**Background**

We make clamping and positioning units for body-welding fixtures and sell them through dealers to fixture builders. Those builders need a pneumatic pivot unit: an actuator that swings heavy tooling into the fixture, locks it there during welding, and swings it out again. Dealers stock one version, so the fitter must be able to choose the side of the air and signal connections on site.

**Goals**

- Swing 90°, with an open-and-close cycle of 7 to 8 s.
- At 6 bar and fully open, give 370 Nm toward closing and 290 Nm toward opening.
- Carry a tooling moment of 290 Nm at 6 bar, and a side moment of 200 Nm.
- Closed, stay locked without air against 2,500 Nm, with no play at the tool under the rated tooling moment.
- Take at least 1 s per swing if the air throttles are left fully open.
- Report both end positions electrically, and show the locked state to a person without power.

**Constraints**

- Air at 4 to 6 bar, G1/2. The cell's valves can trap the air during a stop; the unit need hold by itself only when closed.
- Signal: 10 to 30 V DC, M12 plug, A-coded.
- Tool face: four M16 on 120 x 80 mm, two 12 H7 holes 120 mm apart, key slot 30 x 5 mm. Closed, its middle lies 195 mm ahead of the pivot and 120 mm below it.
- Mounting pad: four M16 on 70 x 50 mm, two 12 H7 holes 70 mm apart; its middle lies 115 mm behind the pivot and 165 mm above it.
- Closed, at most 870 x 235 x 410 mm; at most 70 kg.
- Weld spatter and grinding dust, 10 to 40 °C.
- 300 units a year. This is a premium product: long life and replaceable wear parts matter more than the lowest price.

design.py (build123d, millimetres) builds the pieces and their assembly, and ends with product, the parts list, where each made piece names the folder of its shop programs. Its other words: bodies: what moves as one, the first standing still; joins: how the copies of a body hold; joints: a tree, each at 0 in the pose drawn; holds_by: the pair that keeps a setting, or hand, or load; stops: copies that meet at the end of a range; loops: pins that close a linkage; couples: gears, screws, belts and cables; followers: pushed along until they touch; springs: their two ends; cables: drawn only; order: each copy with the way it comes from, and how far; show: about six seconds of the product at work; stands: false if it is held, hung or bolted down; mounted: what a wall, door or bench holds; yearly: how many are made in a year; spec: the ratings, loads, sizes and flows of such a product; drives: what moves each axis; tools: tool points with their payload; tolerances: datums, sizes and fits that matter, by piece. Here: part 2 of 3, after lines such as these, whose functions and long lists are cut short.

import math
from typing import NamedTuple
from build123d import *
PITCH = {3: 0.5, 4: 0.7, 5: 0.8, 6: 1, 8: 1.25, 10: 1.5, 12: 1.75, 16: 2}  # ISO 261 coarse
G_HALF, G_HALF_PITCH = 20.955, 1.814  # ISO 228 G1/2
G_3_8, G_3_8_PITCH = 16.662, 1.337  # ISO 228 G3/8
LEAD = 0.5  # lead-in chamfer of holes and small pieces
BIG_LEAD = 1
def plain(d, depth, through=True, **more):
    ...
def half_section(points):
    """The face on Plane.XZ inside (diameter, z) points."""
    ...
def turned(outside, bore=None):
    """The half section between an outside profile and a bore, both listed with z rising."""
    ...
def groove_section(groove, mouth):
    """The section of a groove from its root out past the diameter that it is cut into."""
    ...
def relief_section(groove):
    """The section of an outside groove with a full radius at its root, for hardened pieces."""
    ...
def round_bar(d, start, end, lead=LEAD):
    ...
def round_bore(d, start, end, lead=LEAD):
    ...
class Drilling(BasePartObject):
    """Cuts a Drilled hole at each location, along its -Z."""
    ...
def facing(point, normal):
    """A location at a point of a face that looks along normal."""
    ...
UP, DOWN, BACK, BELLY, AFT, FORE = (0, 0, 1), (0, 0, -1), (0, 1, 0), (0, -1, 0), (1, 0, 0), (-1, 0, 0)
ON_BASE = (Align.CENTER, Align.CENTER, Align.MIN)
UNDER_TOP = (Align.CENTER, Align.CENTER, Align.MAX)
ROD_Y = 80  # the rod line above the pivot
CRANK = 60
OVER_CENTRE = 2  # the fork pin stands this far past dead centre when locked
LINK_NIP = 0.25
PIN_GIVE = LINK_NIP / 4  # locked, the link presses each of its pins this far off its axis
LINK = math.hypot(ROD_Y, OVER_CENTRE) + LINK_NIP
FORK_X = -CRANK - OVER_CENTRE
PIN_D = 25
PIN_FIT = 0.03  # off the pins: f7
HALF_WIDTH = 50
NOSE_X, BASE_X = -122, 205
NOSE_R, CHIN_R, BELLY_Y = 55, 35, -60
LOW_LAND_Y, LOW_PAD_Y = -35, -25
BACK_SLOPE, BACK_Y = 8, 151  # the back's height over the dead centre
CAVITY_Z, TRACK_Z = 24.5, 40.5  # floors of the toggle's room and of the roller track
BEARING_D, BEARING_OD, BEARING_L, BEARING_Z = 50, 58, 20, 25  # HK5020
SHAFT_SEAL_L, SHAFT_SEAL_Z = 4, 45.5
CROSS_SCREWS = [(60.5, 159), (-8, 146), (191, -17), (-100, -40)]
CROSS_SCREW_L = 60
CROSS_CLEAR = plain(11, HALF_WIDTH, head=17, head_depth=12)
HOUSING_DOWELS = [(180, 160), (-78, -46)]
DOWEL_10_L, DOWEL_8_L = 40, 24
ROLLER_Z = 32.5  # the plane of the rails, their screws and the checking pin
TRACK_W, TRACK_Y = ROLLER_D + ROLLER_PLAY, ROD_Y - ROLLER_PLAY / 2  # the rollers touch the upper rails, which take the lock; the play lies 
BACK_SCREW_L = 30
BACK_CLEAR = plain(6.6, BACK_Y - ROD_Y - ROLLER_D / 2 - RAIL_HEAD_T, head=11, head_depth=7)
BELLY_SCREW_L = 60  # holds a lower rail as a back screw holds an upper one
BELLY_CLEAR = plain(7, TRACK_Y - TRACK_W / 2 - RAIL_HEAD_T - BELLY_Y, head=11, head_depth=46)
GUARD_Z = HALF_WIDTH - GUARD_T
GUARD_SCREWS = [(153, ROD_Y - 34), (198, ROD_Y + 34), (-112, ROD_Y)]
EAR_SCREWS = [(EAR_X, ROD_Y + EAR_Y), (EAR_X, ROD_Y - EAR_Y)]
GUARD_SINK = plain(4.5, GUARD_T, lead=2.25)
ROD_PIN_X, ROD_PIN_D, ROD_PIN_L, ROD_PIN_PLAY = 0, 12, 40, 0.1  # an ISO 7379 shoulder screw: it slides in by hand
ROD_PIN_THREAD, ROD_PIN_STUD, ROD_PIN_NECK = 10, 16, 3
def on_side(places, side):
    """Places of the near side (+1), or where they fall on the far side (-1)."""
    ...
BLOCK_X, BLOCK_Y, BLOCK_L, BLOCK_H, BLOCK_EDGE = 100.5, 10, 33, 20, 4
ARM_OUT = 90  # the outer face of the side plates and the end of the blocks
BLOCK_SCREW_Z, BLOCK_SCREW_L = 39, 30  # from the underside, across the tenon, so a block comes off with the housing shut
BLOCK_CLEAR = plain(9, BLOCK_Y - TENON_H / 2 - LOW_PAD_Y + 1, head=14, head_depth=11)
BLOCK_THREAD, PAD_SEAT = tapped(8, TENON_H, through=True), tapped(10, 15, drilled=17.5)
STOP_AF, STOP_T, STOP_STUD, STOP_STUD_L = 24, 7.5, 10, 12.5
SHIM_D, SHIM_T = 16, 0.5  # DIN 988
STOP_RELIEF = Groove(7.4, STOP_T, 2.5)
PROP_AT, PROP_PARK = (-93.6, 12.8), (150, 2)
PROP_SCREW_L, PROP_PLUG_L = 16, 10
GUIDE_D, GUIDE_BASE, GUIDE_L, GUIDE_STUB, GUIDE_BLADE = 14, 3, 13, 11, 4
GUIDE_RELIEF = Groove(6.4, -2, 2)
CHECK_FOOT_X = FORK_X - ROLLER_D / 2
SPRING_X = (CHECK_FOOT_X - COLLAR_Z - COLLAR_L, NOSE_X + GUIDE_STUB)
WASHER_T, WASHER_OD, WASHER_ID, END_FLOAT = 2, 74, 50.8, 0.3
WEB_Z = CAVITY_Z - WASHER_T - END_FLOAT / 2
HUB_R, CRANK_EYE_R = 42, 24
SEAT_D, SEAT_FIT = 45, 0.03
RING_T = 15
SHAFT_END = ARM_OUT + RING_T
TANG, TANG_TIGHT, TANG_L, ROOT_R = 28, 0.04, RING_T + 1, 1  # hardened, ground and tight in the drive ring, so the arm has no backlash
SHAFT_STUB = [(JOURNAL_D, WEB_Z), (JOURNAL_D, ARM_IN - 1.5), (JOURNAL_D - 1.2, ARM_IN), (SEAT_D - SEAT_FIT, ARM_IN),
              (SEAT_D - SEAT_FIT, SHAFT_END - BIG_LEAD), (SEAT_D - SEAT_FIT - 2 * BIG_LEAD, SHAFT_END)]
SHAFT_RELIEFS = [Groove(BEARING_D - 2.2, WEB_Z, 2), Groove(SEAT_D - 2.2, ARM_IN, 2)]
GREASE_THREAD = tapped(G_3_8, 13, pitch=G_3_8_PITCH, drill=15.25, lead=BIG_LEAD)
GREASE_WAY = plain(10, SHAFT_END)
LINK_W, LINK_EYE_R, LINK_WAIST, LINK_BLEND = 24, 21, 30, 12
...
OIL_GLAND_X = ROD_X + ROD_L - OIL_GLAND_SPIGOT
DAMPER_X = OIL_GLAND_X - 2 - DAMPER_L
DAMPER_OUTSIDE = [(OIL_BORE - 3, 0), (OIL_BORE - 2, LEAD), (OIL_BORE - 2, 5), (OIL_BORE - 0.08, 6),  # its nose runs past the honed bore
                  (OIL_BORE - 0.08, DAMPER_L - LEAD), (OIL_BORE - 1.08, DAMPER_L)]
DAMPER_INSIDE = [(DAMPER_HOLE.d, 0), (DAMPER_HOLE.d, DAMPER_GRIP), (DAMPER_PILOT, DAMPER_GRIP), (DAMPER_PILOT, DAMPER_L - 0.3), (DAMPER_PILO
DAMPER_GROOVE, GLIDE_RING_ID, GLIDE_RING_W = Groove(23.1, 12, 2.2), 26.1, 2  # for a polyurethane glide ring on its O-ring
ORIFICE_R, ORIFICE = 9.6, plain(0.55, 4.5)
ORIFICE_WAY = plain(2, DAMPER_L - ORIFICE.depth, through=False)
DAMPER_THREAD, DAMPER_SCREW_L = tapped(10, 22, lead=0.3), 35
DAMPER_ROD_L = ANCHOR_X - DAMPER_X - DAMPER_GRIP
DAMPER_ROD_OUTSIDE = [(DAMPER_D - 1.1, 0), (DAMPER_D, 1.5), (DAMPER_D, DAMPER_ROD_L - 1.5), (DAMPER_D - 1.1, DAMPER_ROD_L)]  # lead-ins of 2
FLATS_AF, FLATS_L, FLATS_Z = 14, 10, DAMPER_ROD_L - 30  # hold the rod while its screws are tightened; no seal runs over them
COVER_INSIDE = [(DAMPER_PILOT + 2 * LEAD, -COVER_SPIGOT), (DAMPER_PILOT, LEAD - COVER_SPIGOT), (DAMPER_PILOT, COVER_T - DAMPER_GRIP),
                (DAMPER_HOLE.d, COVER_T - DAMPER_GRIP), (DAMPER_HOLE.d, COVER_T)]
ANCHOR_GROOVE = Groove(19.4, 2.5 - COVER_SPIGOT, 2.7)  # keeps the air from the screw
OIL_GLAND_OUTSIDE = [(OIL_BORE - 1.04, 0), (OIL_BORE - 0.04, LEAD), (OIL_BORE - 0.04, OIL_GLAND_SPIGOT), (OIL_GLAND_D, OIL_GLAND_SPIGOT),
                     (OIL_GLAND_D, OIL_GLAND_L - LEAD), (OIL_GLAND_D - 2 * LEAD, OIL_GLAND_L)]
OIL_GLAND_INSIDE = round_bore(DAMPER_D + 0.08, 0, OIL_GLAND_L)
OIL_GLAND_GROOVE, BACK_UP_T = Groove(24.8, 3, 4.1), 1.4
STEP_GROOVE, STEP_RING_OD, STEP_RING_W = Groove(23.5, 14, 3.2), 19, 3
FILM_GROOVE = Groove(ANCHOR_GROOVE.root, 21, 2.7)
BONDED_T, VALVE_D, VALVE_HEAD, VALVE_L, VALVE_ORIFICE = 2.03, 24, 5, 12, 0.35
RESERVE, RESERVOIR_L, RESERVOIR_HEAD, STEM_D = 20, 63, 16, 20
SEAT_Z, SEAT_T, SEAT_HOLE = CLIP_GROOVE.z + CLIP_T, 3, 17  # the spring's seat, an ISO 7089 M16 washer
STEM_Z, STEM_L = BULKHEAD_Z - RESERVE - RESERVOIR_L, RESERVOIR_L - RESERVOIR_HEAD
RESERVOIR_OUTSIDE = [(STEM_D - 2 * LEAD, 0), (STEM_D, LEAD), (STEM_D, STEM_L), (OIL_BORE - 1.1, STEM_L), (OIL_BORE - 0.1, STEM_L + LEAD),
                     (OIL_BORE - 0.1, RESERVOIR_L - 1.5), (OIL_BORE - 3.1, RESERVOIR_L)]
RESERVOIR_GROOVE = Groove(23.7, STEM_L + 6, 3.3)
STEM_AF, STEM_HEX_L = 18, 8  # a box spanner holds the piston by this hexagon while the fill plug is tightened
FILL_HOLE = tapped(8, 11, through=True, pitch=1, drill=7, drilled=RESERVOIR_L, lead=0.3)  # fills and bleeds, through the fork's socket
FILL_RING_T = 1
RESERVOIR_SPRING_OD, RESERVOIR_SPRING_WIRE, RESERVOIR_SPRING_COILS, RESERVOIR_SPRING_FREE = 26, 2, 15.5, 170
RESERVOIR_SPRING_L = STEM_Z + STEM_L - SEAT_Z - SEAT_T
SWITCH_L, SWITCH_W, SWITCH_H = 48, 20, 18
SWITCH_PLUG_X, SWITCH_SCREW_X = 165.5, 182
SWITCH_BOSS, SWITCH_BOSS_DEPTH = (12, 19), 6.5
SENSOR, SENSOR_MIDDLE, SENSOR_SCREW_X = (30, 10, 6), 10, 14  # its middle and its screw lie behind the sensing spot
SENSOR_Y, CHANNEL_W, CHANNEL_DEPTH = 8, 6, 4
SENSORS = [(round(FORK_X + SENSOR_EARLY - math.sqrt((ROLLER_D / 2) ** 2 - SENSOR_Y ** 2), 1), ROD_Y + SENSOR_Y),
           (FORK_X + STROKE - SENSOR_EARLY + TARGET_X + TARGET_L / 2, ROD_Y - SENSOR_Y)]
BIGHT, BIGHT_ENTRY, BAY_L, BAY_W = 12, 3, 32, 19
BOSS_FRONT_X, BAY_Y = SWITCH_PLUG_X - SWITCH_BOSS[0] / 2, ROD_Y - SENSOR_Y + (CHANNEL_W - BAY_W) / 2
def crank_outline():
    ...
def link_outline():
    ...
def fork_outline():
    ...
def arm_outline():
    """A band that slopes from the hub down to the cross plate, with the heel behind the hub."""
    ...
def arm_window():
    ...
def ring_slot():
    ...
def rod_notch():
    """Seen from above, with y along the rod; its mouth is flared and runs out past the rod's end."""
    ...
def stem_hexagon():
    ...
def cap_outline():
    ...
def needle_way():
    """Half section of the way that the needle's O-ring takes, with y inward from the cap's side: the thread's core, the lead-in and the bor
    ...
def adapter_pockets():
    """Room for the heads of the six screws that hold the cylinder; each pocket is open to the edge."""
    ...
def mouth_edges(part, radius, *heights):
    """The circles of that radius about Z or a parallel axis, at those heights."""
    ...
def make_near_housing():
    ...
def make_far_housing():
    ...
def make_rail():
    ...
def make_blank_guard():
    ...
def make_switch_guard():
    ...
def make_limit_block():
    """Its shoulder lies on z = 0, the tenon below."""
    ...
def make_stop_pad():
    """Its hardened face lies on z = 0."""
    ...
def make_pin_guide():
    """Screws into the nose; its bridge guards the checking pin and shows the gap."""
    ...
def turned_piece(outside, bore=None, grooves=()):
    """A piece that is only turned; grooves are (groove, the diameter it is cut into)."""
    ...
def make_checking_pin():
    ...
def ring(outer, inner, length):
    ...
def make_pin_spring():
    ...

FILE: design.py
# ================================================================ toggle

def make_crank_shaft():
    with BuildPart() as shaft:
        extrude(crank_outline(), WEB_Z)
        revolve(turned(SHAFT_STUB), Axis.Z)
        for relief in SHAFT_RELIEFS:
            revolve(relief_section(relief), Axis.Z, mode=Mode.SUBTRACT)
        with BuildSketch(Plane.YZ):  # flats for the drive ring
            with Locations(*[(s * (TANG + TANG_TIGHT + SEAT_D) / 2, SHAFT_END - TANG_L) for s in (1, -1)]):
                RectangleRounded(SEAT_D, 2 * TANG_L, ROOT_R, align=(Align.CENTER, Align.MIN))
        extrude(amount=SEAT_D, both=True, mode=Mode.SUBTRACT)
        with Locations((0, 0, SHAFT_END)):
            Drilling(GREASE_THREAD)
            Drilling(GREASE_WAY)
        mirror(about=Plane.XY)
        with BuildSketch(Plane.XZ):  # the fork for the link
            with Locations((CRANK_SLOT_X, 0)):
                RectangleRounded(2 * CRANK, SLOT_W, ROOT_R, align=(Align.MAX, Align.CENTER))
        extrude(amount=HUB_R, both=True, mode=Mode.SUBTRACT)
        with Locations((-CRANK, 0, WEB_Z)):
            Hole(PIN_D / 2)
        chamfer(mouth_edges(shaft, PIN_D / 2, WEB_Z, -WEB_Z), LEAD)
        with Locations(facing((-CRANK - CRANK_EYE_R, 0, CRANK_SET_Z), FORE)):
            Drilling(CRANK_SET)
        with Locations(facing((CRANK_SLOT_X, 0, 0), FORE)):
            Drilling(GREASE_OUTLET)
    return shaft.part


def make_thrust_washer():
    return ring(WASHER_OD, WASHER_ID, WASHER_T)


def make_link():
    with BuildPart() as link:
        extrude(link_outline(), LINK_W / 2, both=True)
        with Locations((0, 0, LINK_W / 2), (LINK, 0, LINK_W / 2)):
            Hole(BUSH_OD / 2)
        chamfer(mouth_edges(link, BUSH_OD / 2, LINK_W / 2, -LINK_W / 2), LEAD)
    return link.part


def make_crank_pin():
    return turned_piece(CRANK_PIN_OUTSIDE)


def make_fork_pin():
    return turned_piece(FORK_PIN_OUTSIDE)


def make_fork():
    """Its pin lies on Z, its spigot points to +X."""
    with BuildPart() as fork:
        extrude(fork_outline(), FORK_Z, both=True)
        with BuildSketch(Plane.YZ.offset(FORK_L)):
            Circle((SPIGOT_D - SPIGOT_FIT) / 2)
        extrude(amount=SPIGOT_L)
        chamfer(fork.edges().group_by(Axis.X)[-1], SPIGOT_LEAD)
        with Locations((FORK_SLOT_X, 0, 0)):
            Box(4 * FORK_R, 4 * FORK_R, SLOT_W, align=(Align.MAX, Align.CENTER, Align.CENTER), mode=Mode.SUBTRACT)
        with Locations((0, 0, FORK_Z)):
            Hole(PIN_D / 2)
        chamfer(mouth_edges(fork, PIN_D / 2, FORK_Z, -FORK_Z), LEAD)
        with Locations((ROD_PIN_X - FORK_X, 0, SPIGOT_D / 2)):
            Drilling(FORK_CROSS_HOLE)
        with Locations(facing((FORK_L + CLOCK_X, SPIGOT_D / 2, 0), BACK)):
            Drilling(CLOCK_SEAT)
        with Locations(*[facing((TARGET_X, s * TARGET_PITCH / 2, side * FORK_Z), (0, 0, side)) for s in (1, -1) for side in (1, -1)]):
            Drilling(TARGET_THREAD)
        with Locations(facing((-FORK_R, 0, FORK_SET_Z), FORE)):
            Drilling(FORK_SET)
    return fork.part


def make_roller():
    return turned_piece(ROLLER_OUTSIDE, ROLLER_INSIDE)


def make_switch_target():
    with BuildPart() as target:
        Box(TARGET_L, TARGET_H, TARGET_T, align=ON_BASE)
        chamfer(target.edges().group_by(Axis.Z)[-1], LEAD)
        with Locations(*[(0, s * TARGET_PITCH / 2, TARGET_T) for s in (1, -1)]):
            Drilling(TARGET_CLEAR)
    return target.part


# ================================================================ arm

def make_side_plate():
    """One piece for both sides: its hub holes go through."""
    with BuildPart() as plate:
        extrude(arm_outline(), ARM_T / 2, both=True)
        extrude(arm_window(), ARM_T / 2, both=True, mode=Mode.SUBTRACT)
        revolve(turned(round_bore(SEAT_D, -ARM_T / 2, ARM_T / 2)), Axis.Z, mode=Mode.SUBTRACT)
        for hole, places in ((HUB_THREAD, RING_SCREWS), (HUB_DOWEL, RING_DOWELS)):
            with Locations(*[(x, y, ARM_T / 2) for x, y in places]):
                Drilling(hole)
        chamfer([edge for hole in (HUB_THREAD, HUB_DOWEL) for edge in mouth_edges(plate, hole.d / 2, -ARM_T / 2)], LEAD)
        with Locations(*[facing((ARM_END_X, TOOL_Y + y, 0), FORE) for y in ARM_SCREW_Y]):
            Drilling(ARM_THREAD)
        with Locations(facing((ARM_END_X, TOOL_Y, 0), FORE)):
            Drilling(ARM_DOWEL)
    return plate.part


def make_cross_plate():
    """Its tool face lies on z = 0 and looks up; X runs across the arm."""
    with BuildPart() as plate:
        Box(2 * ARM_OUT, PLATE_H, PLATE_T, align=UNDER_TOP)
        chamfer(plate.edges().group_by(Axis.Z)[0] + plate.edges().group_by(Axis.Z)[-1], PLATE_EDGE)
        Box(2 * ARM_OUT, KEY_W, KEY_DEPTH, align=UNDER_TOP, mode=Mode.SUBTRACT)
        with GridLocations(*TOOL_PITCH, 2, 2):
            Drilling(TOOL_THREAD)
        with GridLocations(0, TOOL_PITCH[1], 1, 2):
            Drilling(TOOL_DOWEL)
        with Locations(*[(s * ARM_MID, y) for s in (1, -1) for y in ARM_SCREW_Y]):
            Drilling(ARM_CLEAR)
        with Locations(*[(s * ARM_MID, 0, -KEY_DEPTH) for s in (1, -1)]):
            Drilling(PLATE_DOWEL)
    return plate.part


def make_drive_ring():
    """Takes the torque from the shaft's flats and passes it to the side plate."""
    with BuildPart() as drive:
        revolve(turned(RING_OUTSIDE), Axis.Z)
        extrude(ring_slot(), RING_T, mode=Mode.SUBTRACT)
        chamfer(drive.faces().sort_by(Axis.Z)[0].inner_wires()[0].edges(), LEAD)
        for hole, places in ((RING_CLEAR, RING_SCREWS), (RING_DOWEL, RING_DOWELS)):
            with Locations(*[(x, y, RING_T) for x, y in places]):
                Drilling(hole)
        with Locations((0, 0, RING_T)):  # the counterbores open to the rim
            with PolarLocations(RING_D / 2, len(RING_SCREWS), start_angle=45):
                Box(RING_D - 2 * RING_CIRCLE, RING_NOTCH, RING_CLEAR.head_depth, align=UNDER_TOP, mode=Mode.SUBTRACT)
    return drive.part


# ================================================================ cylinder

BASE_SCREWS = [(sx * BASE_SCREW_Z, sy * BASE_SCREW_Y) for sx in (1, -1) for sy in (1, -1)]
BASE_DOWELS = [(s * BASE_DOWEL_Z, BASE_DOWEL_Y) for s in (1, -1)]
ADAPTER_INSIDE = [(CAP_BORE + 2 * BIG_LEAD, 0), (CAP_BORE, BIG_LEAD), (CAP_BORE, ADAPTER_T - FLANGE_RECESS - LEAD), (CAP_BORE + 2 * LEAD, ADAPTER_T - FLANGE_RECESS),
                  (GLAND_FLANGE + 1, ADAPTER_T - FLANGE_RECESS), (GLAND_FLANGE + 1, ADAPTER_T)]


def make_adapter():
    """Its face on the housing lies on z = 0."""
    with BuildPart() as adapter:
        extrude(cap_outline(), ADAPTER_T)
        extrude(adapter_pockets(), ADAPTER_T - ADAPTER_FLOOR, mode=Mode.SUBTRACT)
        revolve(turned(ADAPTER_INSIDE), Axis.Z, mode=Mode.SUBTRACT)
        for hole, places in ((CAP_CLEAR, CORNERS + SIDE_SCREWS), (BASE_CLEAR, BASE_SCREWS), (ADAPTER_DOWEL, BASE_DOWELS)):
            with Locations(*[(x, y, ADAPTER_T) for x, y in places]):
                Drilling(hole)
        chamfer(mouth_edges(adapter, ADAPTER_DOWEL.d / 2, 0), LEAD)
    return adapter.part

def cap_body(port_z, side):
    """A cap with its outer face on z = 0: spigot, cushion bore, a port on top and one toward side, and the cushion bypass below."""
    with BuildPart() as cap:
        extrude(cap_outline(), CAP_T)
        revolve(turned(CAP_NOSE), Axis.Z)
        revolve(turned(CAP_INSIDE), Axis.Z, mode=Mode.SUBTRACT)
        revolve(groove_section(CAP_GROOVE, BORE), Axis.Z, mode=Mode.SUBTRACT)
        revolve(groove_section(CUSHION_GROOVE, CAP_BORE), Axis.Z, mode=Mode.SUBTRACT)
        with Locations(facing((0, CAP / 2, port_z), BACK), facing((side * CAP / 2, 0, port_z), (side, 0, 0))):
            Drilling(PORT._replace(through=True))
        with Locations(facing((0, -CAP / 2, port_z), BELLY)):
            for hole in (NEEDLE_THREAD, NEEDLE_BORE, NEEDLE_SEAT):
                Drilling(hole)
        revolve(Pos(0, -CAP / 2, port_z) * needle_way(), Axis((0, 0, port_z), BACK), mode=Mode.SUBTRACT)
        with Locations((0, -BYPASS_R, CAP_TOP)):
            Drilling(plain(BYPASS_D, CAP_TOP - port_z))
    return cap.part


def make_front_cap():
    with BuildPart() as cap:
        add(cap_body(FRONT_PORT_Z, -1))
        with Locations(*[facing((x, y, 0), DOWN) for x, y in CAP_THREADS]):
            Drilling(CAP_THREAD)
        with Locations(*[(x, y, CAP_T) for x, y in CORNERS]):
            Drilling(TIE_THREAD)
    return cap.part


def make_rear_cap():
    with BuildPart() as cap:
        add(cap_body(REAR_PORT_Z, 1))
        with Locations(*[facing((x, y, 0), DOWN) for x, y in CORNERS]):
            Drilling(TIE_CLEAR)
        with Locations(*[facing((x, y, 0), DOWN) for x, y in COVER_SCREWS]):
            Drilling(COVER_THREAD)
    return cap.part


def make_rear_cover():
    """Closes the rear cap and anchors the damper rod."""
    with BuildPart() as cover:
        add(turned_piece(COVER_OUTSIDE, COVER_INSIDE, [(COVER_GROOVE, CAP_BORE), (ANCHOR_GROOVE, DAMPER_PILOT)]))
        with Locations(*[(x, y, COVER_T) for x, y in COVER_SCREWS]):
            Drilling(COVER_CLEAR)
    return cover.part


def make_tube():
    return turned_piece(TUBE_OUTSIDE, TUBE_INSIDE)


def make_tie_rod():
    return turned_piece(TIE_OUTSIDE)


def make_cushion_needle():
    with BuildPart() as needle:
        revolve(turned(NEEDLE_OUTSIDE), Axis.Z)
        revolve(groove_section(NEEDLE_GROOVE, NEEDLE_BORE.d), Axis.Z, mode=Mode.SUBTRACT)
        Box(2 * NEEDLE_THREAD.d, NEEDLE_SLOT, NEEDLE_SLOT_DEPTH, align=UNDER_TOP, mode=Mode.SUBTRACT)
    return needle.part


def make_rod_bush():
    return turned_piece(ROD_BUSH_OUTSIDE, ROD_BUSH_INSIDE, [(WIPER_GROOVE, ROD_D), (ROD_SEAL_GROOVE, ROD_D), (ROD_BUSH_GROOVE, CAP_BORE)])


def make_piston_rod():
    """Hollow: the fork's socket and the reservoir in front, the damper's working bore behind."""
    with BuildPart() as rod:
        revolve(turned(ROD_OUTSIDE, RESERVOIR_BORE + [(VALVE_THREAD.d, BULKHEAD_Z), (VALVE_THREAD.d, OIL_Z)] + WORKING_BORE), Axis.Z)
        revolve(groove_section(CLIP_GROOVE, SPIGOT_D), Axis.Z, mode=Mode.SUBTRACT)
        for hole, z in ((ROD_CROSS_HOLE, ROD_PIN_X - ROD_X), (VENT, VENT_Z)):
            with Locations(facing((-ROD_NOSE_D / 2, 0, z), FORE)):
                Drilling(hole)
        extrude(Plane.XZ.offset(-NOTCH_FLOOR) * rod_notch(), ROD_D / 2, dir=BACK, mode=Mode.SUBTRACT)
    return rod.part


def make_piston():
    """Screws onto the rod and clamps the cushion sleeve against its shoulder."""
    with BuildPart() as piston:
        add(turned_piece(PISTON_OUTSIDE, PISTON_INSIDE, [*[(g, BORE) for g in (*CUP_GROOVES, BAND_GROOVE)], (PISTON_BORE_GROOVE, ROD_SEAT)]))
        with Locations(*[(x, y, PISTON_L) for x, y in PISTON_SPANNER_HOLES]):
            Drilling(PISTON_SPANNER_HOLE)
    return piston.part


def make_cushion_sleeve():
    return turned_piece(SLEEVE_OUTSIDE, SLEEVE_INSIDE)


def make_cushion_nut():
    """Clamps the oil gland on the rod's end and is the rear cushion's plunger."""
    with BuildPart() as nut:
        revolve(turned(NUT_OUTSIDE, NUT_INSIDE), Axis.Z)
        revolve(groove_section(NUT_RELIEF, ROD_CORE), Axis.Z, mode=Mode.SUBTRACT)
        with Locations(*[(x, y, NUT_L) for x, y in SPANNER_HOLES]):
            Drilling(SPANNER_HOLE)
    return nut.part


def make_damper_rod():
    with BuildPart() as rod:
        revolve(turned(DAMPER_ROD_OUTSIDE), Axis.Z)
        with Locations(*[(s * (FLATS_AF + DAMPER_D) / 2, 0, FLATS_Z) for s in (1, -1)]):
            Box(DAMPER_D, DAMPER_D, FLATS_L, mode=Mode.SUBTRACT)
        with Locations(facing((0, 0, 0), DOWN), facing((0, 0, DAMPER_ROD_L), UP)):
            Drilling(DAMPER_THREAD)
    return rod.part


def make_damper_piston():
    with BuildPart() as piston:
        add(turned_piece(DAMPER_OUTSIDE, DAMPER_INSIDE, [(DAMPER_GROOVE, OIL_BORE)]))
        with Locations(facing((0, ORIFICE_R, 0), DOWN)):
            Drilling(ORIFICE_WAY)
        with Locations((0, ORIFICE_R, DAMPER_L)):
            Drilling(ORIFICE)
    return piston.part


def make_oil_gland():
    return turned_piece(OIL_GLAND_OUTSIDE, OIL_GLAND_INSIDE, [(OIL_GLAND_GROOVE, OIL_BORE), (STEP_GROOVE, DAMPER_D), (FILM_GROOVE, DAMPER_D)])


def make_reservoir_piston():
    """Its stem guides the spring, ends the travel and carries the fill plug; the stem's depth in the rod shows the oil level."""
    with BuildPart() as piston:
        add(turned_piece(RESERVOIR_OUTSIDE, grooves=[(RESERVOIR_GROOVE, OIL_BORE)]))
        with BuildSketch():
            Circle(OIL_BORE / 2)
            add(stem_hexagon(), mode=Mode.SUBTRACT)
        extrude(amount=STEM_HEX_L, mode=Mode.SUBTRACT)
        with Locations(facing((0, 0, 0), DOWN)):
            Drilling(FILL_HOLE)
    return piston.part


def make_reservoir_spring():
    return ring(RESERVOIR_SPRING_OD, RESERVOIR_SPRING_OD - 2 * RESERVOIR_SPRING_WIRE, RESERVOIR_SPRING_L)


# ================================================================ bought parts

CAP_HEAD = {4: (7, 3), 6: (10, 5), 8: (13, 6), 10: (16, 8), 12: (18, 10)}  # ISO 4762: head, key
SUNK_HEAD = {3: (6.72, 2), 4: (8.96, 2.5)}  # ISO 10642: head, key
DOME_NUT = {12: (18, 9.6, 24)}  # DIN 1587: flats, hexagon height, height
LOCK_WASHER_T = 2.5
PLUG_RING_T = 1.5


def socketed(profile, key, depth):
    """A turned part with a hexagon socket in its top."""
    with BuildPart() as part:
        revolve(turned(profile), Axis.Z)
        with BuildSketch(Plane.XY.offset(profile[-1][1])):
            RegularPolygon(key / 2, 6, major_radius=False)
        extrude(amount=-depth, mode=Mode.SUBTRACT)
    return part.part


def make_cap_screw(d, length):
    head, key = CAP_HEAD[d]
    return socketed([(d - 1, -length), (d, 0.5 - length), (d, 0), (head, 0), (head, 0.9 * d), (head - 0.2 * d, d)], key, 0.55 * d)


def make_sunk_screw(d, length):
    head, key = SUNK_HEAD[d]
    return socketed([(0.8 * d, -length), (d, 0.1 * d - length), (d, (d - head) / 2), (head, 0)], key, 0.44 * d)


def make_set_screw(d, length):
    return socketed([(d - 1.2, -length), (d, 0.6 - length), (d, 0)], d / 2, 0.39 * length)


def make_taper_plug(d, key):
    return socketed(round_bar(d, -10, 0, BIG_LEAD), key, 5)


def make_collar_plug():
    return socketed([(G_HALF - 2.5, -14), (G_HALF, -12.75), (G_HALF, -2.7), (18, -2.7), (18, 0), (26, 0), (26, 3.5), (25, 4)], 10, 7.5)


def make_fill_plug():
    """DIN 908 M8 x 1."""
    return socketed([(6.6, -8), (8, -7.3), (8, -1.5), (6.4, -1.5), (6.4, 0), (12, 0), (12, 2.5), (11, 3)], 4, 4)


def make_shoulder_screw():
    """ISO 7379; the end of its shoulder lies on z = 0."""
    d, m, neck, top = ROD_PIN_D, ROD_PIN_THREAD, 7.9, ROD_PIN_L
    return socketed([(m - 1.8, -ROD_PIN_STUD), (m, 0.9 - ROD_PIN_STUD), (m, -ROD_PIN_NECK), (neck, -ROD_PIN_NECK), (neck, 0), (d - 0.7, 0), (d, 0.35),
                     (d, top - 2), (d - 0.7, top - 2), (d - 0.7, top), (18, top), (18, top + 7.3), (16.6, top + 8)], 6, 4.9)


def make_lock_nut():
    """ISO 7040 M10, with a nylon insert."""
    with BuildPart() as nut:
        revolve(turned([(16, 0), (19.4, 1), (19.4, 7.4), (16, 8.4), (15, 8.4), (15, 10.3), (12.8, 11.4)]), Axis.Z)
        with BuildSketch():
            RegularPolygon(8, 6, major_radius=False)
            Circle(ROD_PIN_THREAD / 2, mode=Mode.SUBTRACT)
        extrude(amount=11.4, mode=Mode.INTERSECT)
    return nut.part


def make_restrictor_valve():
    """The face under its collar lies on z = 0. It opens toward +z; of its inside only the way and the orifice are drawn"""
    with BuildPart() as valve:
        add(socketed([(G_3_8 - 2, -VALVE_L), (G_3_8, 1 - VALVE_L), (G_3_8, 0), (VALVE_D, 0), (VALVE_D, VALVE_HEAD - LEAD), (VALVE_D - 2 * LEAD, VALVE_HEAD)], 8, 4.5))
        with Locations((0, 0, -1)):
            Cylinder(4, VALVE_L, align=UNDER_TOP, mode=Mode.SUBTRACT)
        Cylinder(VALVE_ORIFICE / 2, VALVE_L, mode=Mode.SUBTRACT)
    return valve.part


def make_bonded_lip():
    """The rubber inside a G3/8 bonded seal's steel ring; it is drawn free, proud of the ring."""
    with BuildPart() as lip:
        revolve(half_section([(17.28, 0.6), (17.85, -0.3), (18.45, -0.3), (19.6, 0), (19.6, BONDED_T), (18.45, BONDED_T + 0.3), (17.85, BONDED_T + 0.3),
                              (17.28, BONDED_T - 0.6)]), Axis.Z)
    return lip.part


def make_step_ring():
    """Its step looks to the oil, at z = 0."""
    return turned_piece([(STEP_RING_OD, 0), (STEP_RING_OD, STEP_RING_W)],
                        [(DAMPER_D + 0.8, 0), (DAMPER_D + 0.8, 0.9), (DAMPER_D, 0.9), (DAMPER_D, 1.3), (DAMPER_D + 0.4, STEP_RING_W)])


def make_back_up_ring():
    """Cut through on the slant, to open over the gland."""
    with BuildPart() as back_up:
        add(ring(OIL_BORE, OIL_GLAND_GROOVE.root, BACK_UP_T))
        with Locations(Location((OIL_BORE / 2, 0, BACK_UP_T / 2), (45, 0, 0))):
            Box(10, 0.3, 4 * BACK_UP_T, mode=Mode.SUBTRACT)
    return back_up.part


def make_circlip():
    """DIN 472 30 x 1.2, sprung into its groove, with the gap toward -Y."""
    outer = CLIP_GROOVE.root / 2
    with BuildPart() as clip:
        with BuildSketch():
            Circle(outer)
            with Locations((0, -0.6)):  # it thins toward its lugs
                Circle(outer - 2.4, mode=Mode.SUBTRACT)
            with PolarLocations(outer - 2.6, 2, start_angle=-111, angular_range=84):
                Circle(2.4)
                Circle(1, mode=Mode.SUBTRACT)
            Rectangle(5.5, 2 * outer, align=(Align.CENTER, Align.MAX), mode=Mode.SUBTRACT)
        extrude(amount=CLIP_T)
    return clip.part


def make_dome_nut(d):
    flats, hexagon, height = DOME_NUT[d]
    dome = 0.95 * flats / 2
    with BuildPart() as nut:
        with BuildSketch():
            RegularPolygon(flats / 2, 6, major_radius=False)
        extrude(amount=hexagon)
        Cylinder(dome, height - dome, align=ON_BASE)
        with Locations((0, 0, height - dome)):
            Sphere(dome, arc_size1=0, align=ON_BASE)
        Cylinder(d / 2, 1.2 * d, align=ON_BASE, mode=Mode.SUBTRACT)
    return nut.part


def make_lock_washer(outer, inner):
    with BuildPart() as washer:
        add(ring(outer, inner, LOCK_WASHER_T))
        with Locations(Location((outer / 2, 0, LOCK_WASHER_T / 2), (30, 0, 0))):
            Box(outer / 2, 0.4, 4 * LOCK_WASHER_T, mode=Mode.SUBTRACT)
    return washer.part


def make_dowel(d, length):
    return turned_piece(round_bar(d, 0, length, 0.08 * d))


def make_o_ring(bore, cord):
    with BuildPart() as seal:
        Torus((bore + cord) / 2, cord / 2)
    return seal.part


def make_u_cup(inner, outer, height):
    """Its heel lies on z = 0; its lips open to +z and are drawn free, wider than their groove."""
    section = [(0.5, 0.55), (0.25, 1), (0.07, 1), (-0.06, 0.82), (0.05, 0.4), (0.02, 0.06), (0.07, 0),
               (0.93, 0), (0.98, 0.06), (0.95, 0.4), (1.09, 0.82), (0.96, 1), (0.75, 1)]
    with BuildPart() as seal:
        revolve(half_section([(inner + a * (outer - inner), b * height) for a, b in section]), Axis.Z)
    return seal.part


def make_lip_seal(inner, outer, height):
    """A ring with one lip, which leans to +z."""
    section = [(0.3, 0), (0.95, 0), (1, 0.1), (1, 1), (0.7, 1), (0.6, 0.45), (0.2, 1), (0, 0.85)]
    with BuildPart() as seal:
        revolve(half_section([(inner + a * (outer - inner), b * height) for a, b in section]), Axis.Z)
    return seal.part


def make_wear_band():
    """A strip wrapped round the piston, with a slanted gap."""
    with BuildPart() as band:
        add(ring(BORE - 0.06, BAND_ID, BAND_W))
        with Locations(Location((BORE / 2, 0, BAND_W / 2), (45, 0, 0))):
            Box(10, 3, 3 * BAND_W, mode=Mode.SUBTRACT)
    return band.part


def make_needle_cup(bore, outer, length):
    lip = bore + 1
    return turned_piece(round_bar(outer, 0, length), [(lip, 0), (lip, 1), (outer - 2, 1), (outer - 2, length - 1), (lip, length - 1), (lip, length)])


def make_needles(bore, outer, length, count):
    needle = (outer - bore) / 2 - 1
    middle = (bore + needle) / 2
    with BuildPart() as cage:
        with Locations((0, 0, length / 2)):
            Cylinder(middle + 0.25 * needle, length - 2.2)
            Cylinder(middle - 0.2 * needle, length, mode=Mode.SUBTRACT)
            with PolarLocations(middle, count):
                Cylinder(needle / 2 - 0.01, length - 3.8)
    return cage.part


def make_wrapped_bush(length):
    return turned_piece([(BUSH_OD - 0.7, 0), (BUSH_OD + BUSH_OVER, 1), (BUSH_OD + BUSH_OVER, length - 1), (BUSH_OD - 0.7, length)], round_bore(PIN_D, 0, length, 0.3))


def make_switch_block():
    """Its underside lies on z = 0 and its M12 plug on the Z axis."""
    with BuildPart() as switch:
        with Locations((BASE_X - SWITCH_L / 2 - SWITCH_PLUG_X - 0.1, 0, 0)):
            Box(SWITCH_L - 0.2, SWITCH_W, SWITCH_H, align=ON_BASE)
        chamfer(switch.edges().group_by(Axis.Z)[-1], LEAD)
        with BuildSketch():
            RectangleRounded(*SWITCH_BOSS, 1.5)
        extrude(amount=-SWITCH_BOSS_DEPTH)
        with Locations((0, 0, SWITCH_H)):  # IEC 61076-2-101 M12 x 1, A-coded, four pins
            Cylinder(6, 11, align=ON_BASE)
        with Locations((0, 0, SWITCH_H + 2)):
            Cylinder(4.2, 9, align=ON_BASE, mode=Mode.SUBTRACT)
            with PolarLocations(2.5, 4, start_angle=45):
                Cylinder(0.5, 7, align=ON_BASE)
            with Locations((4, 0, 0)):
                Box(1.4, 1.4, 8, align=ON_BASE)
        with Locations((SWITCH_SCREW_X - SWITCH_PLUG_X, 0, SWITCH_H)):
            Hole(GUARD_SINK.d / 2)
        with Locations((30, -5, SWITCH_H)):  # three lamps
            with GridLocations(5, 0, 3, 1):
                Box(3, 2.5, 0.6)
    return switch.part


def make_dust_cap():
    return turned_piece([(14.5, 0), (14.5, 12.5), (13.5, 13)], [(12.3, 0), (11.92, 1), (11.92, 11.5), (0, 11.5), (0, 13)])  # grips the crests of the M12 thread


def make_sensor():
    """Its back lies on z = 0 and its sensing spot on the Z axis."""
    with BuildPart() as sensor:
        with BuildSketch():
            with Locations((SENSOR_MIDDLE, 0)):
                RectangleRounded(SENSOR[0], SENSOR[1], 1)
        extrude(amount=-SENSOR[2])
        with Locations((SENSOR_SCREW_X, 0, 0)):
            Hole(1.5)
    return sensor.part


# ================================================================ assembly

HEAD = Pos(0, 0, PIVOT_HEIGHT) * Rot(90, 0, 0)
FLIP = Rot(0, 180, 0)
SIDES = (1, -1)  # near, far
ROD_HEIGHT = PIVOT_HEIGHT + ROD_Y


def head(x, y, z, looks=UP):
    """A place in the side view, with the piece's +Z looking that way."""
    return HEAD * facing((x, y, z), looks)


def outward(x, y, z, side):
    """A place z out from the parting on that side, with the piece's +Z looking outward and its Y still toward the pad."""
    return HEAD * Pos(x, y, side * z) * (Location() if side > 0 else FLIP)


def cylinder(x, across=0, up=0):
    """A place at x along the cylinder, with the piece's +Z looking to the rear."""
    return Plane(origin=(x, across, ROD_HEIGHT + up), x_dir=(0, 1, 0), z_dir=AFT).location


def middle(groove):
    return groove.z + groove.width / 2


def point(x, y, z=0):
    """A point of the side view in the product's frame."""
    return [x, -z, PIVOT_HEIGHT + y]


FRONT_CAP_AT, REAR_CAP_AT = cylinder(FRONT_X), cylinder(REAR_X) * FLIP
CAPS_AT = (FRONT_CAP_AT, REAR_CAP_AT)
PORT_X = (FRONT_X + FRONT_PORT_Z, REAR_X - REAR_PORT_Z)
LINK_AT = HEAD * Pos(-CRANK, 0, 0) * Rot(0, 0, math.degrees(math.atan2(ROD_Y, -OVER_CENTRE))) * Pos(-LINK_NIP / 2, 0, 0)
PLATE_AT = cylinder(TOOL_X, up=TOOL_Y - ROD_Y) * FLIP
NEEDLES_AT = [head(x, ROD_Y - CAP / 2 + NEEDLE_SUNK, 0, BELLY) for x in PORT_X]
ROD_PIN_Z = ROD_NOSE_D / 2 - ROD_PIN_L
VALVE_SEAT_X, STEM_X, SPRING_SEAT_X = ROD_X + OIL_Z, ROD_X + STEM_Z, ROD_X + SEAT_Z + SEAT_T
BACK_UP_X = OIL_GLAND_X + OIL_GLAND_GROOVE.z + OIL_GLAND_GROOVE.width - BACK_UP_T
CAP_SCREW_X = FRONT_X - ADAPTER_FLOOR

if __name__ == "__main__":
    rail, limit_block, stop_pad, side_plate, drive_ring = make_rail(), make_limit_block(), make_stop_pad(), make_side_plate(), make_drive_ring()
    thrust_washer, roller, tie_rod, cushion_needle = make_thrust_washer(), make_roller(), make_tie_rod(), make_cushion_needle()
    main_cup, main_needles = make_needle_cup(BEARING_D, BEARING_OD, BEARING_L), make_needles(BEARING_D, BEARING_OD, BEARING_L, 43)
    link_bush, roller_bush, shim = make_wrapped_bush(LINK_BUSH_L), make_wrapped_bush(ROLLER_BUSH_L), ring(SHIM_D, STOP_STUD + 0.06, SHIM_T)
    shaft_seal, switch_target, sensor = make_lip_seal(BEARING_D, BEARING_OD, SHAFT_SEAL_L), make_switch_target(), make_sensor()
    piston_cup, cushion_seal = make_u_cup(CUP_ID, BORE, CUP_H), make_u_cup(CUSHION_D, CUSHION_GROOVE.root, 7)
    cap_o_ring, bore_o_ring, needle_o_ring, rod_o_ring = make_o_ring(119, 3.5), make_o_ring(49, 2.5), make_o_ring(5.5, 1.5), make_o_ring(DAMPER_D, 2)
    cross_screw, back_screw, block_screw = make_cap_screw(10, CROSS_SCREW_L), make_cap_screw(6, BACK_SCREW_L), make_cap_screw(8, BLOCK_SCREW_L)
    belly_screw, damper_screw = make_cap_screw(6, BELLY_SCREW_L), make_cap_screw(DAMPER_THREAD.d, DAMPER_SCREW_L)
    m10_screw, base_screw, ring_screw = make_cap_screw(10, 30), make_cap_screw(12, 35), make_cap_screw(8, 25)
    cover_screw, target_screw, set_screw = make_cap_screw(6, 20), make_cap_screw(4, 20), make_set_screw(5, SET_SCREW_L)
    prop_screw, prop_plug = make_cap_screw(10, PROP_SCREW_L), make_set_screw(10, PROP_PLUG_L)
    guard_screw, ear_screw, sensor_screw = make_sunk_screw(4, 8), make_sunk_screw(4, 20), make_sunk_screw(3, 8)
    dowel_10, dowel_8, ring_dowel = make_dowel(10, DOWEL_10_L), make_dowel(8, DOWEL_8_L), make_dowel(8, RING_DOWEL_L)
    cap_washer, tie_nut = make_lock_washer(16, 10.2), make_dome_nut(12)
    grease_plug, top_plug, side_plug, plug_ring = make_taper_plug(G_3_8, 8), make_taper_plug(G_HALF, 10), make_collar_plug(), ring(26, 21, PLUG_RING_T)

    assembly = Compound(children=[
        HEAD * make_far_housing(),  # Far housing-1
        HEAD * make_near_housing(),  # Near housing-1
        *[head(x, y, -DOWEL_10_L / 2) * dowel_10 for x, y in HOUSING_DOWELS],  # Housing dowel
        *[outward(x, y, HALF_WIDTH - CROSS_CLEAR.head_depth, -1) * cross_screw for x, y in CROSS_SCREWS],  # Cross screw
        *[outward(0, 0, BEARING_Z, s) * main_cup for s in SIDES],  # Main bearing cup
        *[outward(0, 0, BEARING_Z, s) * main_needles for s in SIDES],  # Main bearing needles
        *[outward(0, 0, SHAFT_SEAL_Z, s) * shaft_seal for s in SIDES],  # Shaft seal

        *[HEAD * Pos(0, TRACK_Y, s * ROLLER_Z) * Rot(turn, 0, 0) * Pos(0, TRACK_W / 2, 0) * rail for s in SIDES for turn in (0, 180)],  # Rail
        *[head(-CRANK, BACK_Y - BACK_CLEAR.head_depth, s * ROLLER_Z, BACK) * back_screw for s in SIDES],  # Back screw
        *[head(-CRANK, BELLY_Y + BELLY_CLEAR.head_depth, s * ROLLER_Z, BELLY) * belly_screw for s in SIDES],  # Belly screw
        *[outward(BLOCK_X, BLOCK_Y, HALF_WIDTH, s) * limit_block for s in SIDES],  # Limit block
        *[head(BLOCK_X, LOW_PAD_Y + BLOCK_CLEAR.head_depth, s * BLOCK_SCREW_Z, BELLY) * block_screw for s in SIDES],  # Block screw
        *[head(BLOCK_X, HEEL_Y + STOP_T, s * ARM_MID, BACK) * shim for s in SIDES],  # Stop shim
        *[head(BLOCK_X, HEEL_Y, s * ARM_MID, BACK) * Rot(0, 0, 30) * stop_pad for s in SIDES],  # Stop pad
        *[outward(*PROP_PARK, HALF_WIDTH, s) * prop_screw for s in SIDES],  # Prop screw
        *[outward(*PROP_AT, HALF_WIDTH - 1, s) * prop_plug for s in SIDES],  # Prop plug
        HEAD * Pos(0, 0, GUARD_Z) * make_switch_guard(),  # Switch guard-1
        HEAD * Pos(0, 2 * ROD_Y, -GUARD_Z) * Rot(180, 0, 0) * make_blank_guard(),  # Blank guard-1
        *[outward(x, y, HALF_WIDTH, s) * guard_screw for s in SIDES for x, y in on_side(GUARD_SCREWS, s)],  # Guard screw
        *[outward(x, y, HALF_WIDTH, s) * ear_screw for s in SIDES for x, y in EAR_SCREWS],  # Ear screw
        outward(SWITCH_PLUG_X, ROD_Y, HALF_WIDTH, 1) * make_switch_block(),  # Switch block-1
        outward(SWITCH_PLUG_X, ROD_Y, HALF_WIDTH + SWITCH_H, 1) * make_dust_cap(),  # Dust cap-1
        outward(SWITCH_SCREW_X, ROD_Y, HALF_WIDTH + SWITCH_H, 1) * make_cap_screw(4, 30),  # Switch screw-1
        *[outward(x, y, GUARD_Z, 1) * sensor for x, y in SENSORS],  # Sensor
        *[outward(x + SENSOR_SCREW_X, y, HALF_WIDTH, 1) * sensor_screw for x, y in SENSORS],  # Sensor screw
        cylinder(NOSE_X, ROLLER_Z) * FLIP * make_pin_guide(),  # Pin guide-1
        cylinder(CHECK_FOOT_X, ROLLER_Z) * FLIP * make_checking_pin(),  # Checking pin-1
        cylinder(SPRING_X[1], ROLLER_Z) * make_pin_spring(),  # Pin spring-1
        cylinder(NOSE_X + 1, -ROLLER_Z) * FLIP * make_set_screw(8, 8),  # Nose plug-1

        HEAD * make_crank_shaft(),  # Crank shaft-1
        *[outward(0, 0, CAVITY_Z - WASHER_T, s) * thrust_washer for s in SIDES],  # Thrust washer
        *[outward(0, 0, SHAFT_END - 0.5, s) * grease_plug for s in SIDES],  # Grease plug
        head(-CRANK, -PIN_GIVE, 0) * make_crank_pin(),  # Crank pin-1
        LINK_AT * make_link(),  # Link-1
        *[LINK_AT * Pos(x, 0, -LINK_BUSH_L / 2) * link_bush for x in (0, LINK)],  # Link bush
        HEAD * Pos(FORK_X, ROD_Y, 0) * make_fork(),  # Fork-1
        head(FORK_X, ROD_Y + PIN_GIVE, 0) * make_fork_pin(),  # Fork pin-1
        *[head(x - (PIN_D - PIN_FIT) / 2 - SET_SCREW_L, y, z, FORE) * set_screw for x, y, z in ((-CRANK, 0, CRANK_SET_Z), (FORK_X, ROD_Y, FORK_SET_Z))],  # Pin set screw
        *[outward(FORK_X, ROD_Y, ROLLER_IN, s) * roller for s in SIDES],  # Roller
        *[outward(FORK_X, ROD_Y, ROLLER_IN + (ROLLER_W - ROLLER_BUSH_L) / 2, s) * roller_bush for s in SIDES],  # Roller bush
        *[outward(FORK_X + TARGET_X, ROD_Y, FORK_Z, s) * switch_target for s in SIDES],  # Switch target
        *[outward(FORK_X + TARGET_X, ROD_Y + y * TARGET_PITCH / 2, FORK_Z + TARGET_T - TARGET_CLEAR.head_depth, s) * target_screw for s in SIDES for y in (1, -1)],  # Target screw
        head(ROD_X + CLOCK_X, ROD_Y + CLOCK_TOP - CLOCK_L, 0, BACK) * make_dowel(CLOCK_D, CLOCK_L),  # Fork dowel-1
        head(ROD_PIN_X, ROD_Y, ROD_PIN_Z) * make_shoulder_screw(),  # Rod pin-1
        head(ROD_PIN_X, ROD_Y, ROD_PIN_Z, DOWN) * make_lock_nut(),  # Rod pin nut-1

        *[HEAD * Pos(0, 0, s * ARM_MID) * side_plate for s in SIDES],  # Side plate
        PLATE_AT * make_cross_plate(),  # Cross plate-1
        *[head(TOOL_X + ARM_CLEAR.head_depth, TOOL_Y + y, s * ARM_MID, FORE) * m10_screw for s in SIDES for y in ARM_SCREW_Y],  # Plate screw
        *[head(TOOL_X + KEY_DEPTH + 2, TOOL_Y, s * ARM_MID, AFT) * dowel_10 for s in SIDES],  # Plate dowel
        *[outward(0, 0, ARM_OUT, s) * drive_ring for s in SIDES],  # Drive ring
        *[outward(x, y, SHAFT_END - RING_CLEAR.head_depth, s) * ring_screw for s in SIDES for x, y in RING_SCREWS],  # Ring screw
        *[outward(x, y, SHAFT_END - RING_DOWEL_SUNK - RING_DOWEL_L, s) * ring_dowel for s in SIDES for x, y in RING_DOWELS],  # Ring dowel

        cylinder(BASE_X) * make_adapter(),  # Adapter-1
        *[cylinder(BASE_X - DOWEL_8_L / 2, *at) * dowel_8 for at in BASE_DOWELS],  # Adapter dowel
        *[cylinder(FRONT_X - BASE_CLEAR.head_depth, *at) * base_screw for at in BASE_SCREWS],  # Adapter screw
        *[cylinder(CAP_SCREW_X, *at) * FLIP * cap_washer for at in CORNERS + SIDE_SCREWS],  # Cap washer
        *[cylinder(CAP_SCREW_X - LOCK_WASHER_T, *at) * FLIP * m10_screw for at in CORNERS + SIDE_SCREWS],  # Cap screw
        FRONT_CAP_AT * make_front_cap(),  # Front cap-1
        REAR_CAP_AT * make_rear_cap(),  # Rear cap-1
        cylinder(TUBE_X) * make_tube(),  # Tube-1
        *[cylinder(TIE_X, *at) * tie_rod for at in CORNERS],  # Tie rod
        *[cylinder(REAR_X, *at) * tie_nut for at in CORNERS],  # Tie nut
        *[at * Pos(0, 0, middle(CAP_GROOVE)) * cap_o_ring for at in CAPS_AT],  # Cap O-ring
        *[at * Pos(0, 0, CUSHION_GROOVE.z) * cushion_seal for at in CAPS_AT],  # Cushion seal
        *[at * cushion_needle for at in NEEDLES_AT],  # Cushion needle
        *[at * Pos(0, 0, middle(NEEDLE_GROOVE)) * needle_o_ring for at in NEEDLES_AT],  # Needle O-ring
        *[head(x, ROD_Y + CAP / 2 + 1, 0, BACK) * top_plug for x in PORT_X],  # Top port plug
        *[head(x, ROD_Y, CAP / 2) * plug_ring for x in PORT_X],  # Plug ring
        *[head(x, ROD_Y, CAP / 2 + PLUG_RING_T) * side_plug for x in PORT_X],  # Side port plug
        cylinder(ROD_BUSH_X) * make_rod_bush(),  # Rod bush-1
        cylinder(ROD_BUSH_X + ROD_SEAL_GROOVE.z) * make_u_cup(ROD_D, ROD_SEAL_GROOVE.root, 7),  # Rod seal-1
        cylinder(ROD_BUSH_X + WIPER_GROOVE.z + WIPER_GROOVE.width) * FLIP * make_lip_seal(ROD_D, WIPER_GROOVE.root, 4),  # Wiper-1
        cylinder(REAR_X) * make_rear_cover(),  # Rear cover-1
        *[cylinder(x) * bore_o_ring for x in (ROD_BUSH_X + middle(ROD_BUSH_GROOVE), REAR_X + middle(COVER_GROOVE))],  # Bore O-ring
        *[cylinder(REAR_X + COVER_T - COVER_CLEAR.head_depth, *at) * cover_screw for at in COVER_SCREWS],  # Cover screw

        cylinder(ROD_X) * make_piston_rod(),  # Piston rod-1
        cylinder(PISTON_X - CUSHION_L) * make_cushion_sleeve(),  # Cushion sleeve-1
        cylinder(PISTON_X) * make_piston(),  # Piston-1
        cylinder(PISTON_X + CUP_GROOVES[0].z + CUP_GROOVES[0].width) * FLIP * piston_cup,  # Piston seal-1
        cylinder(PISTON_X + CUP_GROOVES[1].z) * piston_cup,  # Piston seal-2
        cylinder(PISTON_X + (PISTON_L - BAND_W) / 2) * make_wear_band(),  # Wear band-1
        cylinder(PISTON_X + middle(PISTON_BORE_GROOVE)) * make_o_ring(36, 2.5),  # Piston O-ring-1
        cylinder(NUT_X) * make_cushion_nut(),  # Cushion nut-1
        cylinder(OIL_GLAND_X) * make_oil_gland(),  # Oil gland-1
        cylinder((OIL_GLAND_X + OIL_GLAND_GROOVE.z + BACK_UP_X) / 2) * make_o_ring(24, 2),  # Gland O-ring-1
        cylinder(BACK_UP_X) * make_back_up_ring(),  # Back-up ring-1
        cylinder(OIL_GLAND_X + middle(STEP_GROOVE) - STEP_RING_W / 2) * make_step_ring(),  # Step seal-1
        cylinder(OIL_GLAND_X + middle(STEP_GROOVE)) * make_o_ring(STEP_RING_OD, 2.65),  # Step seal O-ring-1
        *[cylinder(x) * rod_o_ring for x in (OIL_GLAND_X + middle(FILM_GROOVE), REAR_X + middle(ANCHOR_GROOVE))],  # Damper rod O-ring
        cylinder(VALVE_SEAT_X) * ring(23.8, 19.63, BONDED_T),  # Bonded seal ring-1
        cylinder(VALVE_SEAT_X) * make_bonded_lip(),  # Bonded seal lip-1
        cylinder(VALVE_SEAT_X + BONDED_T) * make_restrictor_valve(),  # Restrictor valve-1
        cylinder(STEM_X) * make_reservoir_piston(),  # Reservoir piston-1
        cylinder(STEM_X + middle(RESERVOIR_GROOVE)) * make_o_ring(23, 2.5),  # Reservoir O-ring-1
        cylinder(STEM_X) * FLIP * ring(12, 8.2, FILL_RING_T),  # Fill ring-1
        cylinder(STEM_X - FILL_RING_T) * FLIP * make_fill_plug(),  # Fill plug-1
        cylinder(SPRING_SEAT_X) * make_reservoir_spring(),  # Reservoir spring-1
        cylinder(ROD_X + SEAT_Z) * ring(SPIGOT_D, SEAT_HOLE, SEAT_T),  # Spring seat-1
        cylinder(ROD_X + CLIP_GROOVE.z) * make_circlip(),  # Circlip-1
        cylinder(DAMPER_X) * make_damper_piston(),  # Damper piston-1
        cylinder(DAMPER_X + middle(DAMPER_GROOVE) - GLIDE_RING_W / 2) * ring(OIL_BORE, GLIDE_RING_ID, GLIDE_RING_W),  # Glide ring-1
        cylinder(DAMPER_X + middle(DAMPER_GROOVE)) * make_o_ring(22.4, 1.8),  # Glide ring O-ring-1
        cylinder(DAMPER_X + DAMPER_GRIP) * make_damper_rod(),  # Damper rod-1
        *[at * damper_screw for at in (cylinder(DAMPER_X) * FLIP, cylinder(REAR_X + COVER_T))],  # Damper screw
    ])

# ================================================================ product


def copies(name, *numbers):
    return [f"{name}-{n}" for n in numbers]


def all_of(name, count):
    return copies(name, *range(1, count + 1))


def thread(d, start, end, male=False, pitch=None):
    return {"male": male, "d": d, "pitch": pitch or PITCH[d], "from": list(start), "to": list(end)}


def made(folder, material, finish, **more):
    return {"folder": folder, "material": material, "finish": finish, **more}


def bought(name, material, finish, grams, **more):
    return {"bought": name, "material": material, "finish": finish, "grams": grams, **more}


def screw(name, finish="blackened steel"):
    return {"bought": name, "finish": finish}


def o_ring(size, shore=70):
    return {"bought": f"ORING {size}", "material": f"rubber NBR, {shore} Shore A"}


def put(names, way=None, travel=None, **more):
    step = {"put": [names] if isinstance(names, str) else names, **more}
    return step if way is None else {**step, "from": way, "travel": travel}


def group(name, *steps):
    return {"group": name, "steps": list(steps)}


NEAR, FAR, REAR, FRONT, ABOVE, BELOW = [0, -1, 0], [0, 1, 0], [1, 0, 0], [-1, 0, 0], [0, 0, 1], [0, 0, -1]
ACROSS = FAR
AL_7075, AL_6061, C45, CRMO, CASE = "aluminium 7075-T6", "aluminium 6061-T6", "steel C45", "alloy steel 42CrMo4", "case-hardening steel 16MnCr5"
BRONZE, SHAFTING, BLACK, BRIGHT = "phosphor bronze", "hardened shaft steel", "blackened steel", "bright steel"
HARD_ANODISED, BLACK_ANODISED = "#565b66 anodised aluminium", "#141418 anodised aluminium"
MAIN_BEARING, BONDED_SEAL = "drawn cup needle bearing HK5020, 50 x 58 x 20", "bonded seal G 3/8, 17.28 x 23.8 x 2.03, nitrile, 400 bar"
WRAPPED = "mild steel strip with sintered bronze and PTFE lining"
AIR_BAR = 6
PUSH, PULL = (int(AIR_BAR / 10 * math.pi / 4 * (BORE ** 2 - rod ** 2)) for rod in (DAMPER_D, ROD_D))
RESERVOIR_RANGE = [SEAT_Z + SEAT_T - STEM_Z, RESERVE]
LEAD_WAYS = [[(BOSS_FRONT_X, ROD_Y + SENSOR_Y, REAR)],
             [(BOSS_FRONT_X, ROD_Y - SENSOR_Y - BIGHT, REAR), (SWITCH_PLUG_X + BIGHT_ENTRY, ROD_Y - SWITCH_BOSS[1] / 2, ABOVE)]]


def fitted_half(name, n, outer, inner):
    """A housing half with its bearing, seal and rails."""
    return group(name,
                 put(f"{name.capitalize()} housing-1"),
                 put([f"Main bearing cup-{n}", f"Main bearing needles-{n}"], inner, 60),
                 put(f"Shaft seal-{n}", outer, 15),
                 put(copies("Rail", 2 * n - 1, 2 * n), inner, 50),
                 put(f"Back screw-{n}", ABOVE, 45),
                 put(f"Belly screw-{n}", BELOW, 115))


def fitted_block(n, outer):
    """A limit block gets its shim and pad, and is screwed into the housing."""
    return [group(f"pad {n}", put(f"Stop pad-{n}"), put(f"Stop shim-{n}", ABOVE, 20)),
            group(f"block {n}", put(f"Limit block-{n}"), put(f"@pad {n}", BELOW, 20)),
            put(f"@block {n}", outer, 50),
            put(f"Block screw-{n}", BELOW, 55)]


def fitted_cap(name, n, inner):
    """A cap with its seals and cushion needle."""
    return [group(f"needle {n}", put(f"Cushion needle-{n}"), put(f"Needle O-ring-{n}", ABOVE, 25)),
            group(name,
                  put(f"{name.capitalize()}-1"),
                  put(f"Cushion seal-{n}", inner, 20),
                  put(f"Cap O-ring-{n}", inner, 20),
                  put(f"@needle {n}", BELOW, 45))]


product = {
    "name": "Pneumatic toggle pivot unit, 125 mm bore, 90 degrees",
    "yearly": 300,
    "pieces": {
        "Far housing": made("far_housing", AL_7075, HARD_ANODISED),
        "Near housing": made("near_housing", AL_7075, HARD_ANODISED),
        "Rail": made("rail", CRMO, BRIGHT),
        "Limit block": made("limit_block", CRMO, BLACK, threads=[thread(10, (0, -BLOCK_H / 2, ARM_MID - HALF_WIDTH), (0, PAD_SEAT.depth - BLOCK_H / 2, ARM_MID - HALF_WIDTH))]),
        "Stop pad": made("stop_pad", CASE, BLACK, threads=[thread(STOP_STUD, (0, 0, STOP_T + STOP_RELIEF.width), (0, 0, STOP_T + STOP_STUD_L), True)]),
        "Switch guard": made("switch_guard", "steel DC01", BLACK),
        "Blank guard": made("blank_guard", "steel DC01", BLACK),
        "Pin guide": made("pin_guide", "free-cutting steel 11SMnPb30", "zinc steel", threads=[thread(8, (0, 0, GUIDE_RELIEF.z), (0, 0, -GUIDE_STUB), True)]),
        "Checking pin": made("checking_pin", "stainless steel 303", "stainless steel"),
        "Pin spring": made("pin_spring", "spring steel", "spring steel"),
        "Crank shaft": made("crank_shaft", CASE, BRIGHT),
        "Thrust washer": made("thrust_washer", BRONZE, "bronze"),
        "Crank pin": made("crank_pin", CASE, BRIGHT),
        "Fork pin": made("fork_pin", CASE, BRIGHT),
        "Link": made("link", CRMO, BLACK),
        "Fork": made("fork", CRMO, BLACK),
        "Roller": made("roller", "bearing steel 100Cr6", BRIGHT),
        "Switch target": made("switch_target", "mild steel S235", BLACK),
        "Side plate": made("side_plate", "structural steel S355", "#302a30 blackened steel"),
        "Cross plate": made("cross_plate", C45, BLACK),
        "Drive ring": made("drive_ring", CRMO, BRIGHT),
        "Adapter": made("adapter", C45, BLACK),
        "Front cap": made("front_cap", AL_6061, "aluminium", threads=[
            *[thread(TIE_D, (x, y, CAP_T), (x, y, CAP_T - TIE_THREAD.depth)) for x, y in CORNERS],
            thread(NEEDLE_THREAD.d, (0, -CAP / 2, FRONT_PORT_Z), (0, NEEDLE_THREAD.depth - CAP / 2, FRONT_PORT_Z), pitch=NEEDLE_THREAD.pitch)]),
        "Rear cap": made("rear_cap", AL_6061, "aluminium", threads=[
            thread(NEEDLE_THREAD.d, (0, -CAP / 2, REAR_PORT_Z), (0, NEEDLE_THREAD.depth - CAP / 2, REAR_PORT_Z), pitch=NEEDLE_THREAD.pitch)]),
        "Rear cover": made("rear_cover", C45, BLACK),
        "Tube": made("tube", AL_6061, BLACK_ANODISED),
        "Tie rod": made("tie_rod", C45, BLACK, threads=[thread(TIE_D, (0, 0, 0), (0, 0, TIE_THREADED), True), thread(TIE_D, (0, 0, TIE_L - TIE_THREADED), (0, 0, TIE_L), True)]),
        "Cushion needle": made("cushion_needle", "brass C360", "brass", threads=[thread(NEEDLE_THREAD.d, (0, 0, 0), (0, 0, -NEEDLE_THREADED), True, NEEDLE_THREAD.pitch)]),
        "Rod bush": made("rod_bush", BRONZE, "bronze"),
        "Piston rod": made("piston_rod", SHAFTING, "chrome", threads=[thread(ROD_THREAD, (0, 0, ROD_L - ROD_THREADED), (0, 0, ROD_L), True, ROD_THREAD_PITCH)]),
        "Cushion sleeve": made("cushion_sleeve", AL_6061, "aluminium"),
        "Piston": made("piston", AL_6061, "aluminium", threads=[thread(ROD_THREAD, (0, 0, PISTON_L - PISTON_THREADED), (0, 0, PISTON_L), pitch=ROD_THREAD_PITCH)]),
        "Cushion nut": made("cushion_nut", C45, BRIGHT, threads=[thread(ROD_THREAD, (0, 0, 0), (0, 0, NUT_RELIEF.z), pitch=ROD_THREAD_PITCH)]),
        "Oil gland": made("oil_gland", BRONZE, "bronze"),
        "Reservoir piston": made("reservoir_piston", AL_6061, "aluminium"),
        "Reservoir spring": made("reservoir_spring", "spring steel", "spring steel"),
        "Damper piston": made("damper_piston", "cast iron", "cast iron"),
        "Damper rod": made("damper_rod", SHAFTING, "chrome"),

        "Main bearing cup": bought(MAIN_BEARING, "case-hardened sheet steel", BRIGHT, 40),
        "Main bearing needles": bought(MAIN_BEARING, "bearing steel 100Cr6 needles in a steel cage", BRIGHT, 32),
        "Link bush": bought("wrapped composite bush 25 x 28 x 20", WRAPPED, "tin-plated steel", 19),
        "Roller bush": bought("wrapped composite bush 25 x 28 x 15", WRAPPED, "tin-plated steel", 14),
        "Stop shim": bought("shim ring 10 x 16 x 0.5, steel, DIN 988", "steel strip, cold rolled", "steel", 0.5),
        "Shaft seal": bought("rotary shaft seal G 50 x 58 x 4, nbr", "rubber NBR", "black rubber", 5),
        "Rod seal": bought("rod seal 40 x 50 x 7, polyurethane u-cup", "TPU", "blue", 5),
        "Wiper": bought("rod wiper seal 40 x 48 x 4, nbr", "rubber NBR", "black rubber", 2),
        "Cushion seal": bought("cushion seal 50 x 60 x 7, polyurethane u-cup", "TPU", "blue", 6),
        "Piston seal": bought("pneumatic piston seal 125 x 110 x 8, nbr u-cup", "rubber NBR", "black rubber", 22),
        "Wear band": bought("piston guide strip 15 x 1.5 for a 125 bore, filled PTFE", "PTFE", "brown plastic", 25, flexible=True),
        "Cap O-ring": o_ring("119x3.5"),
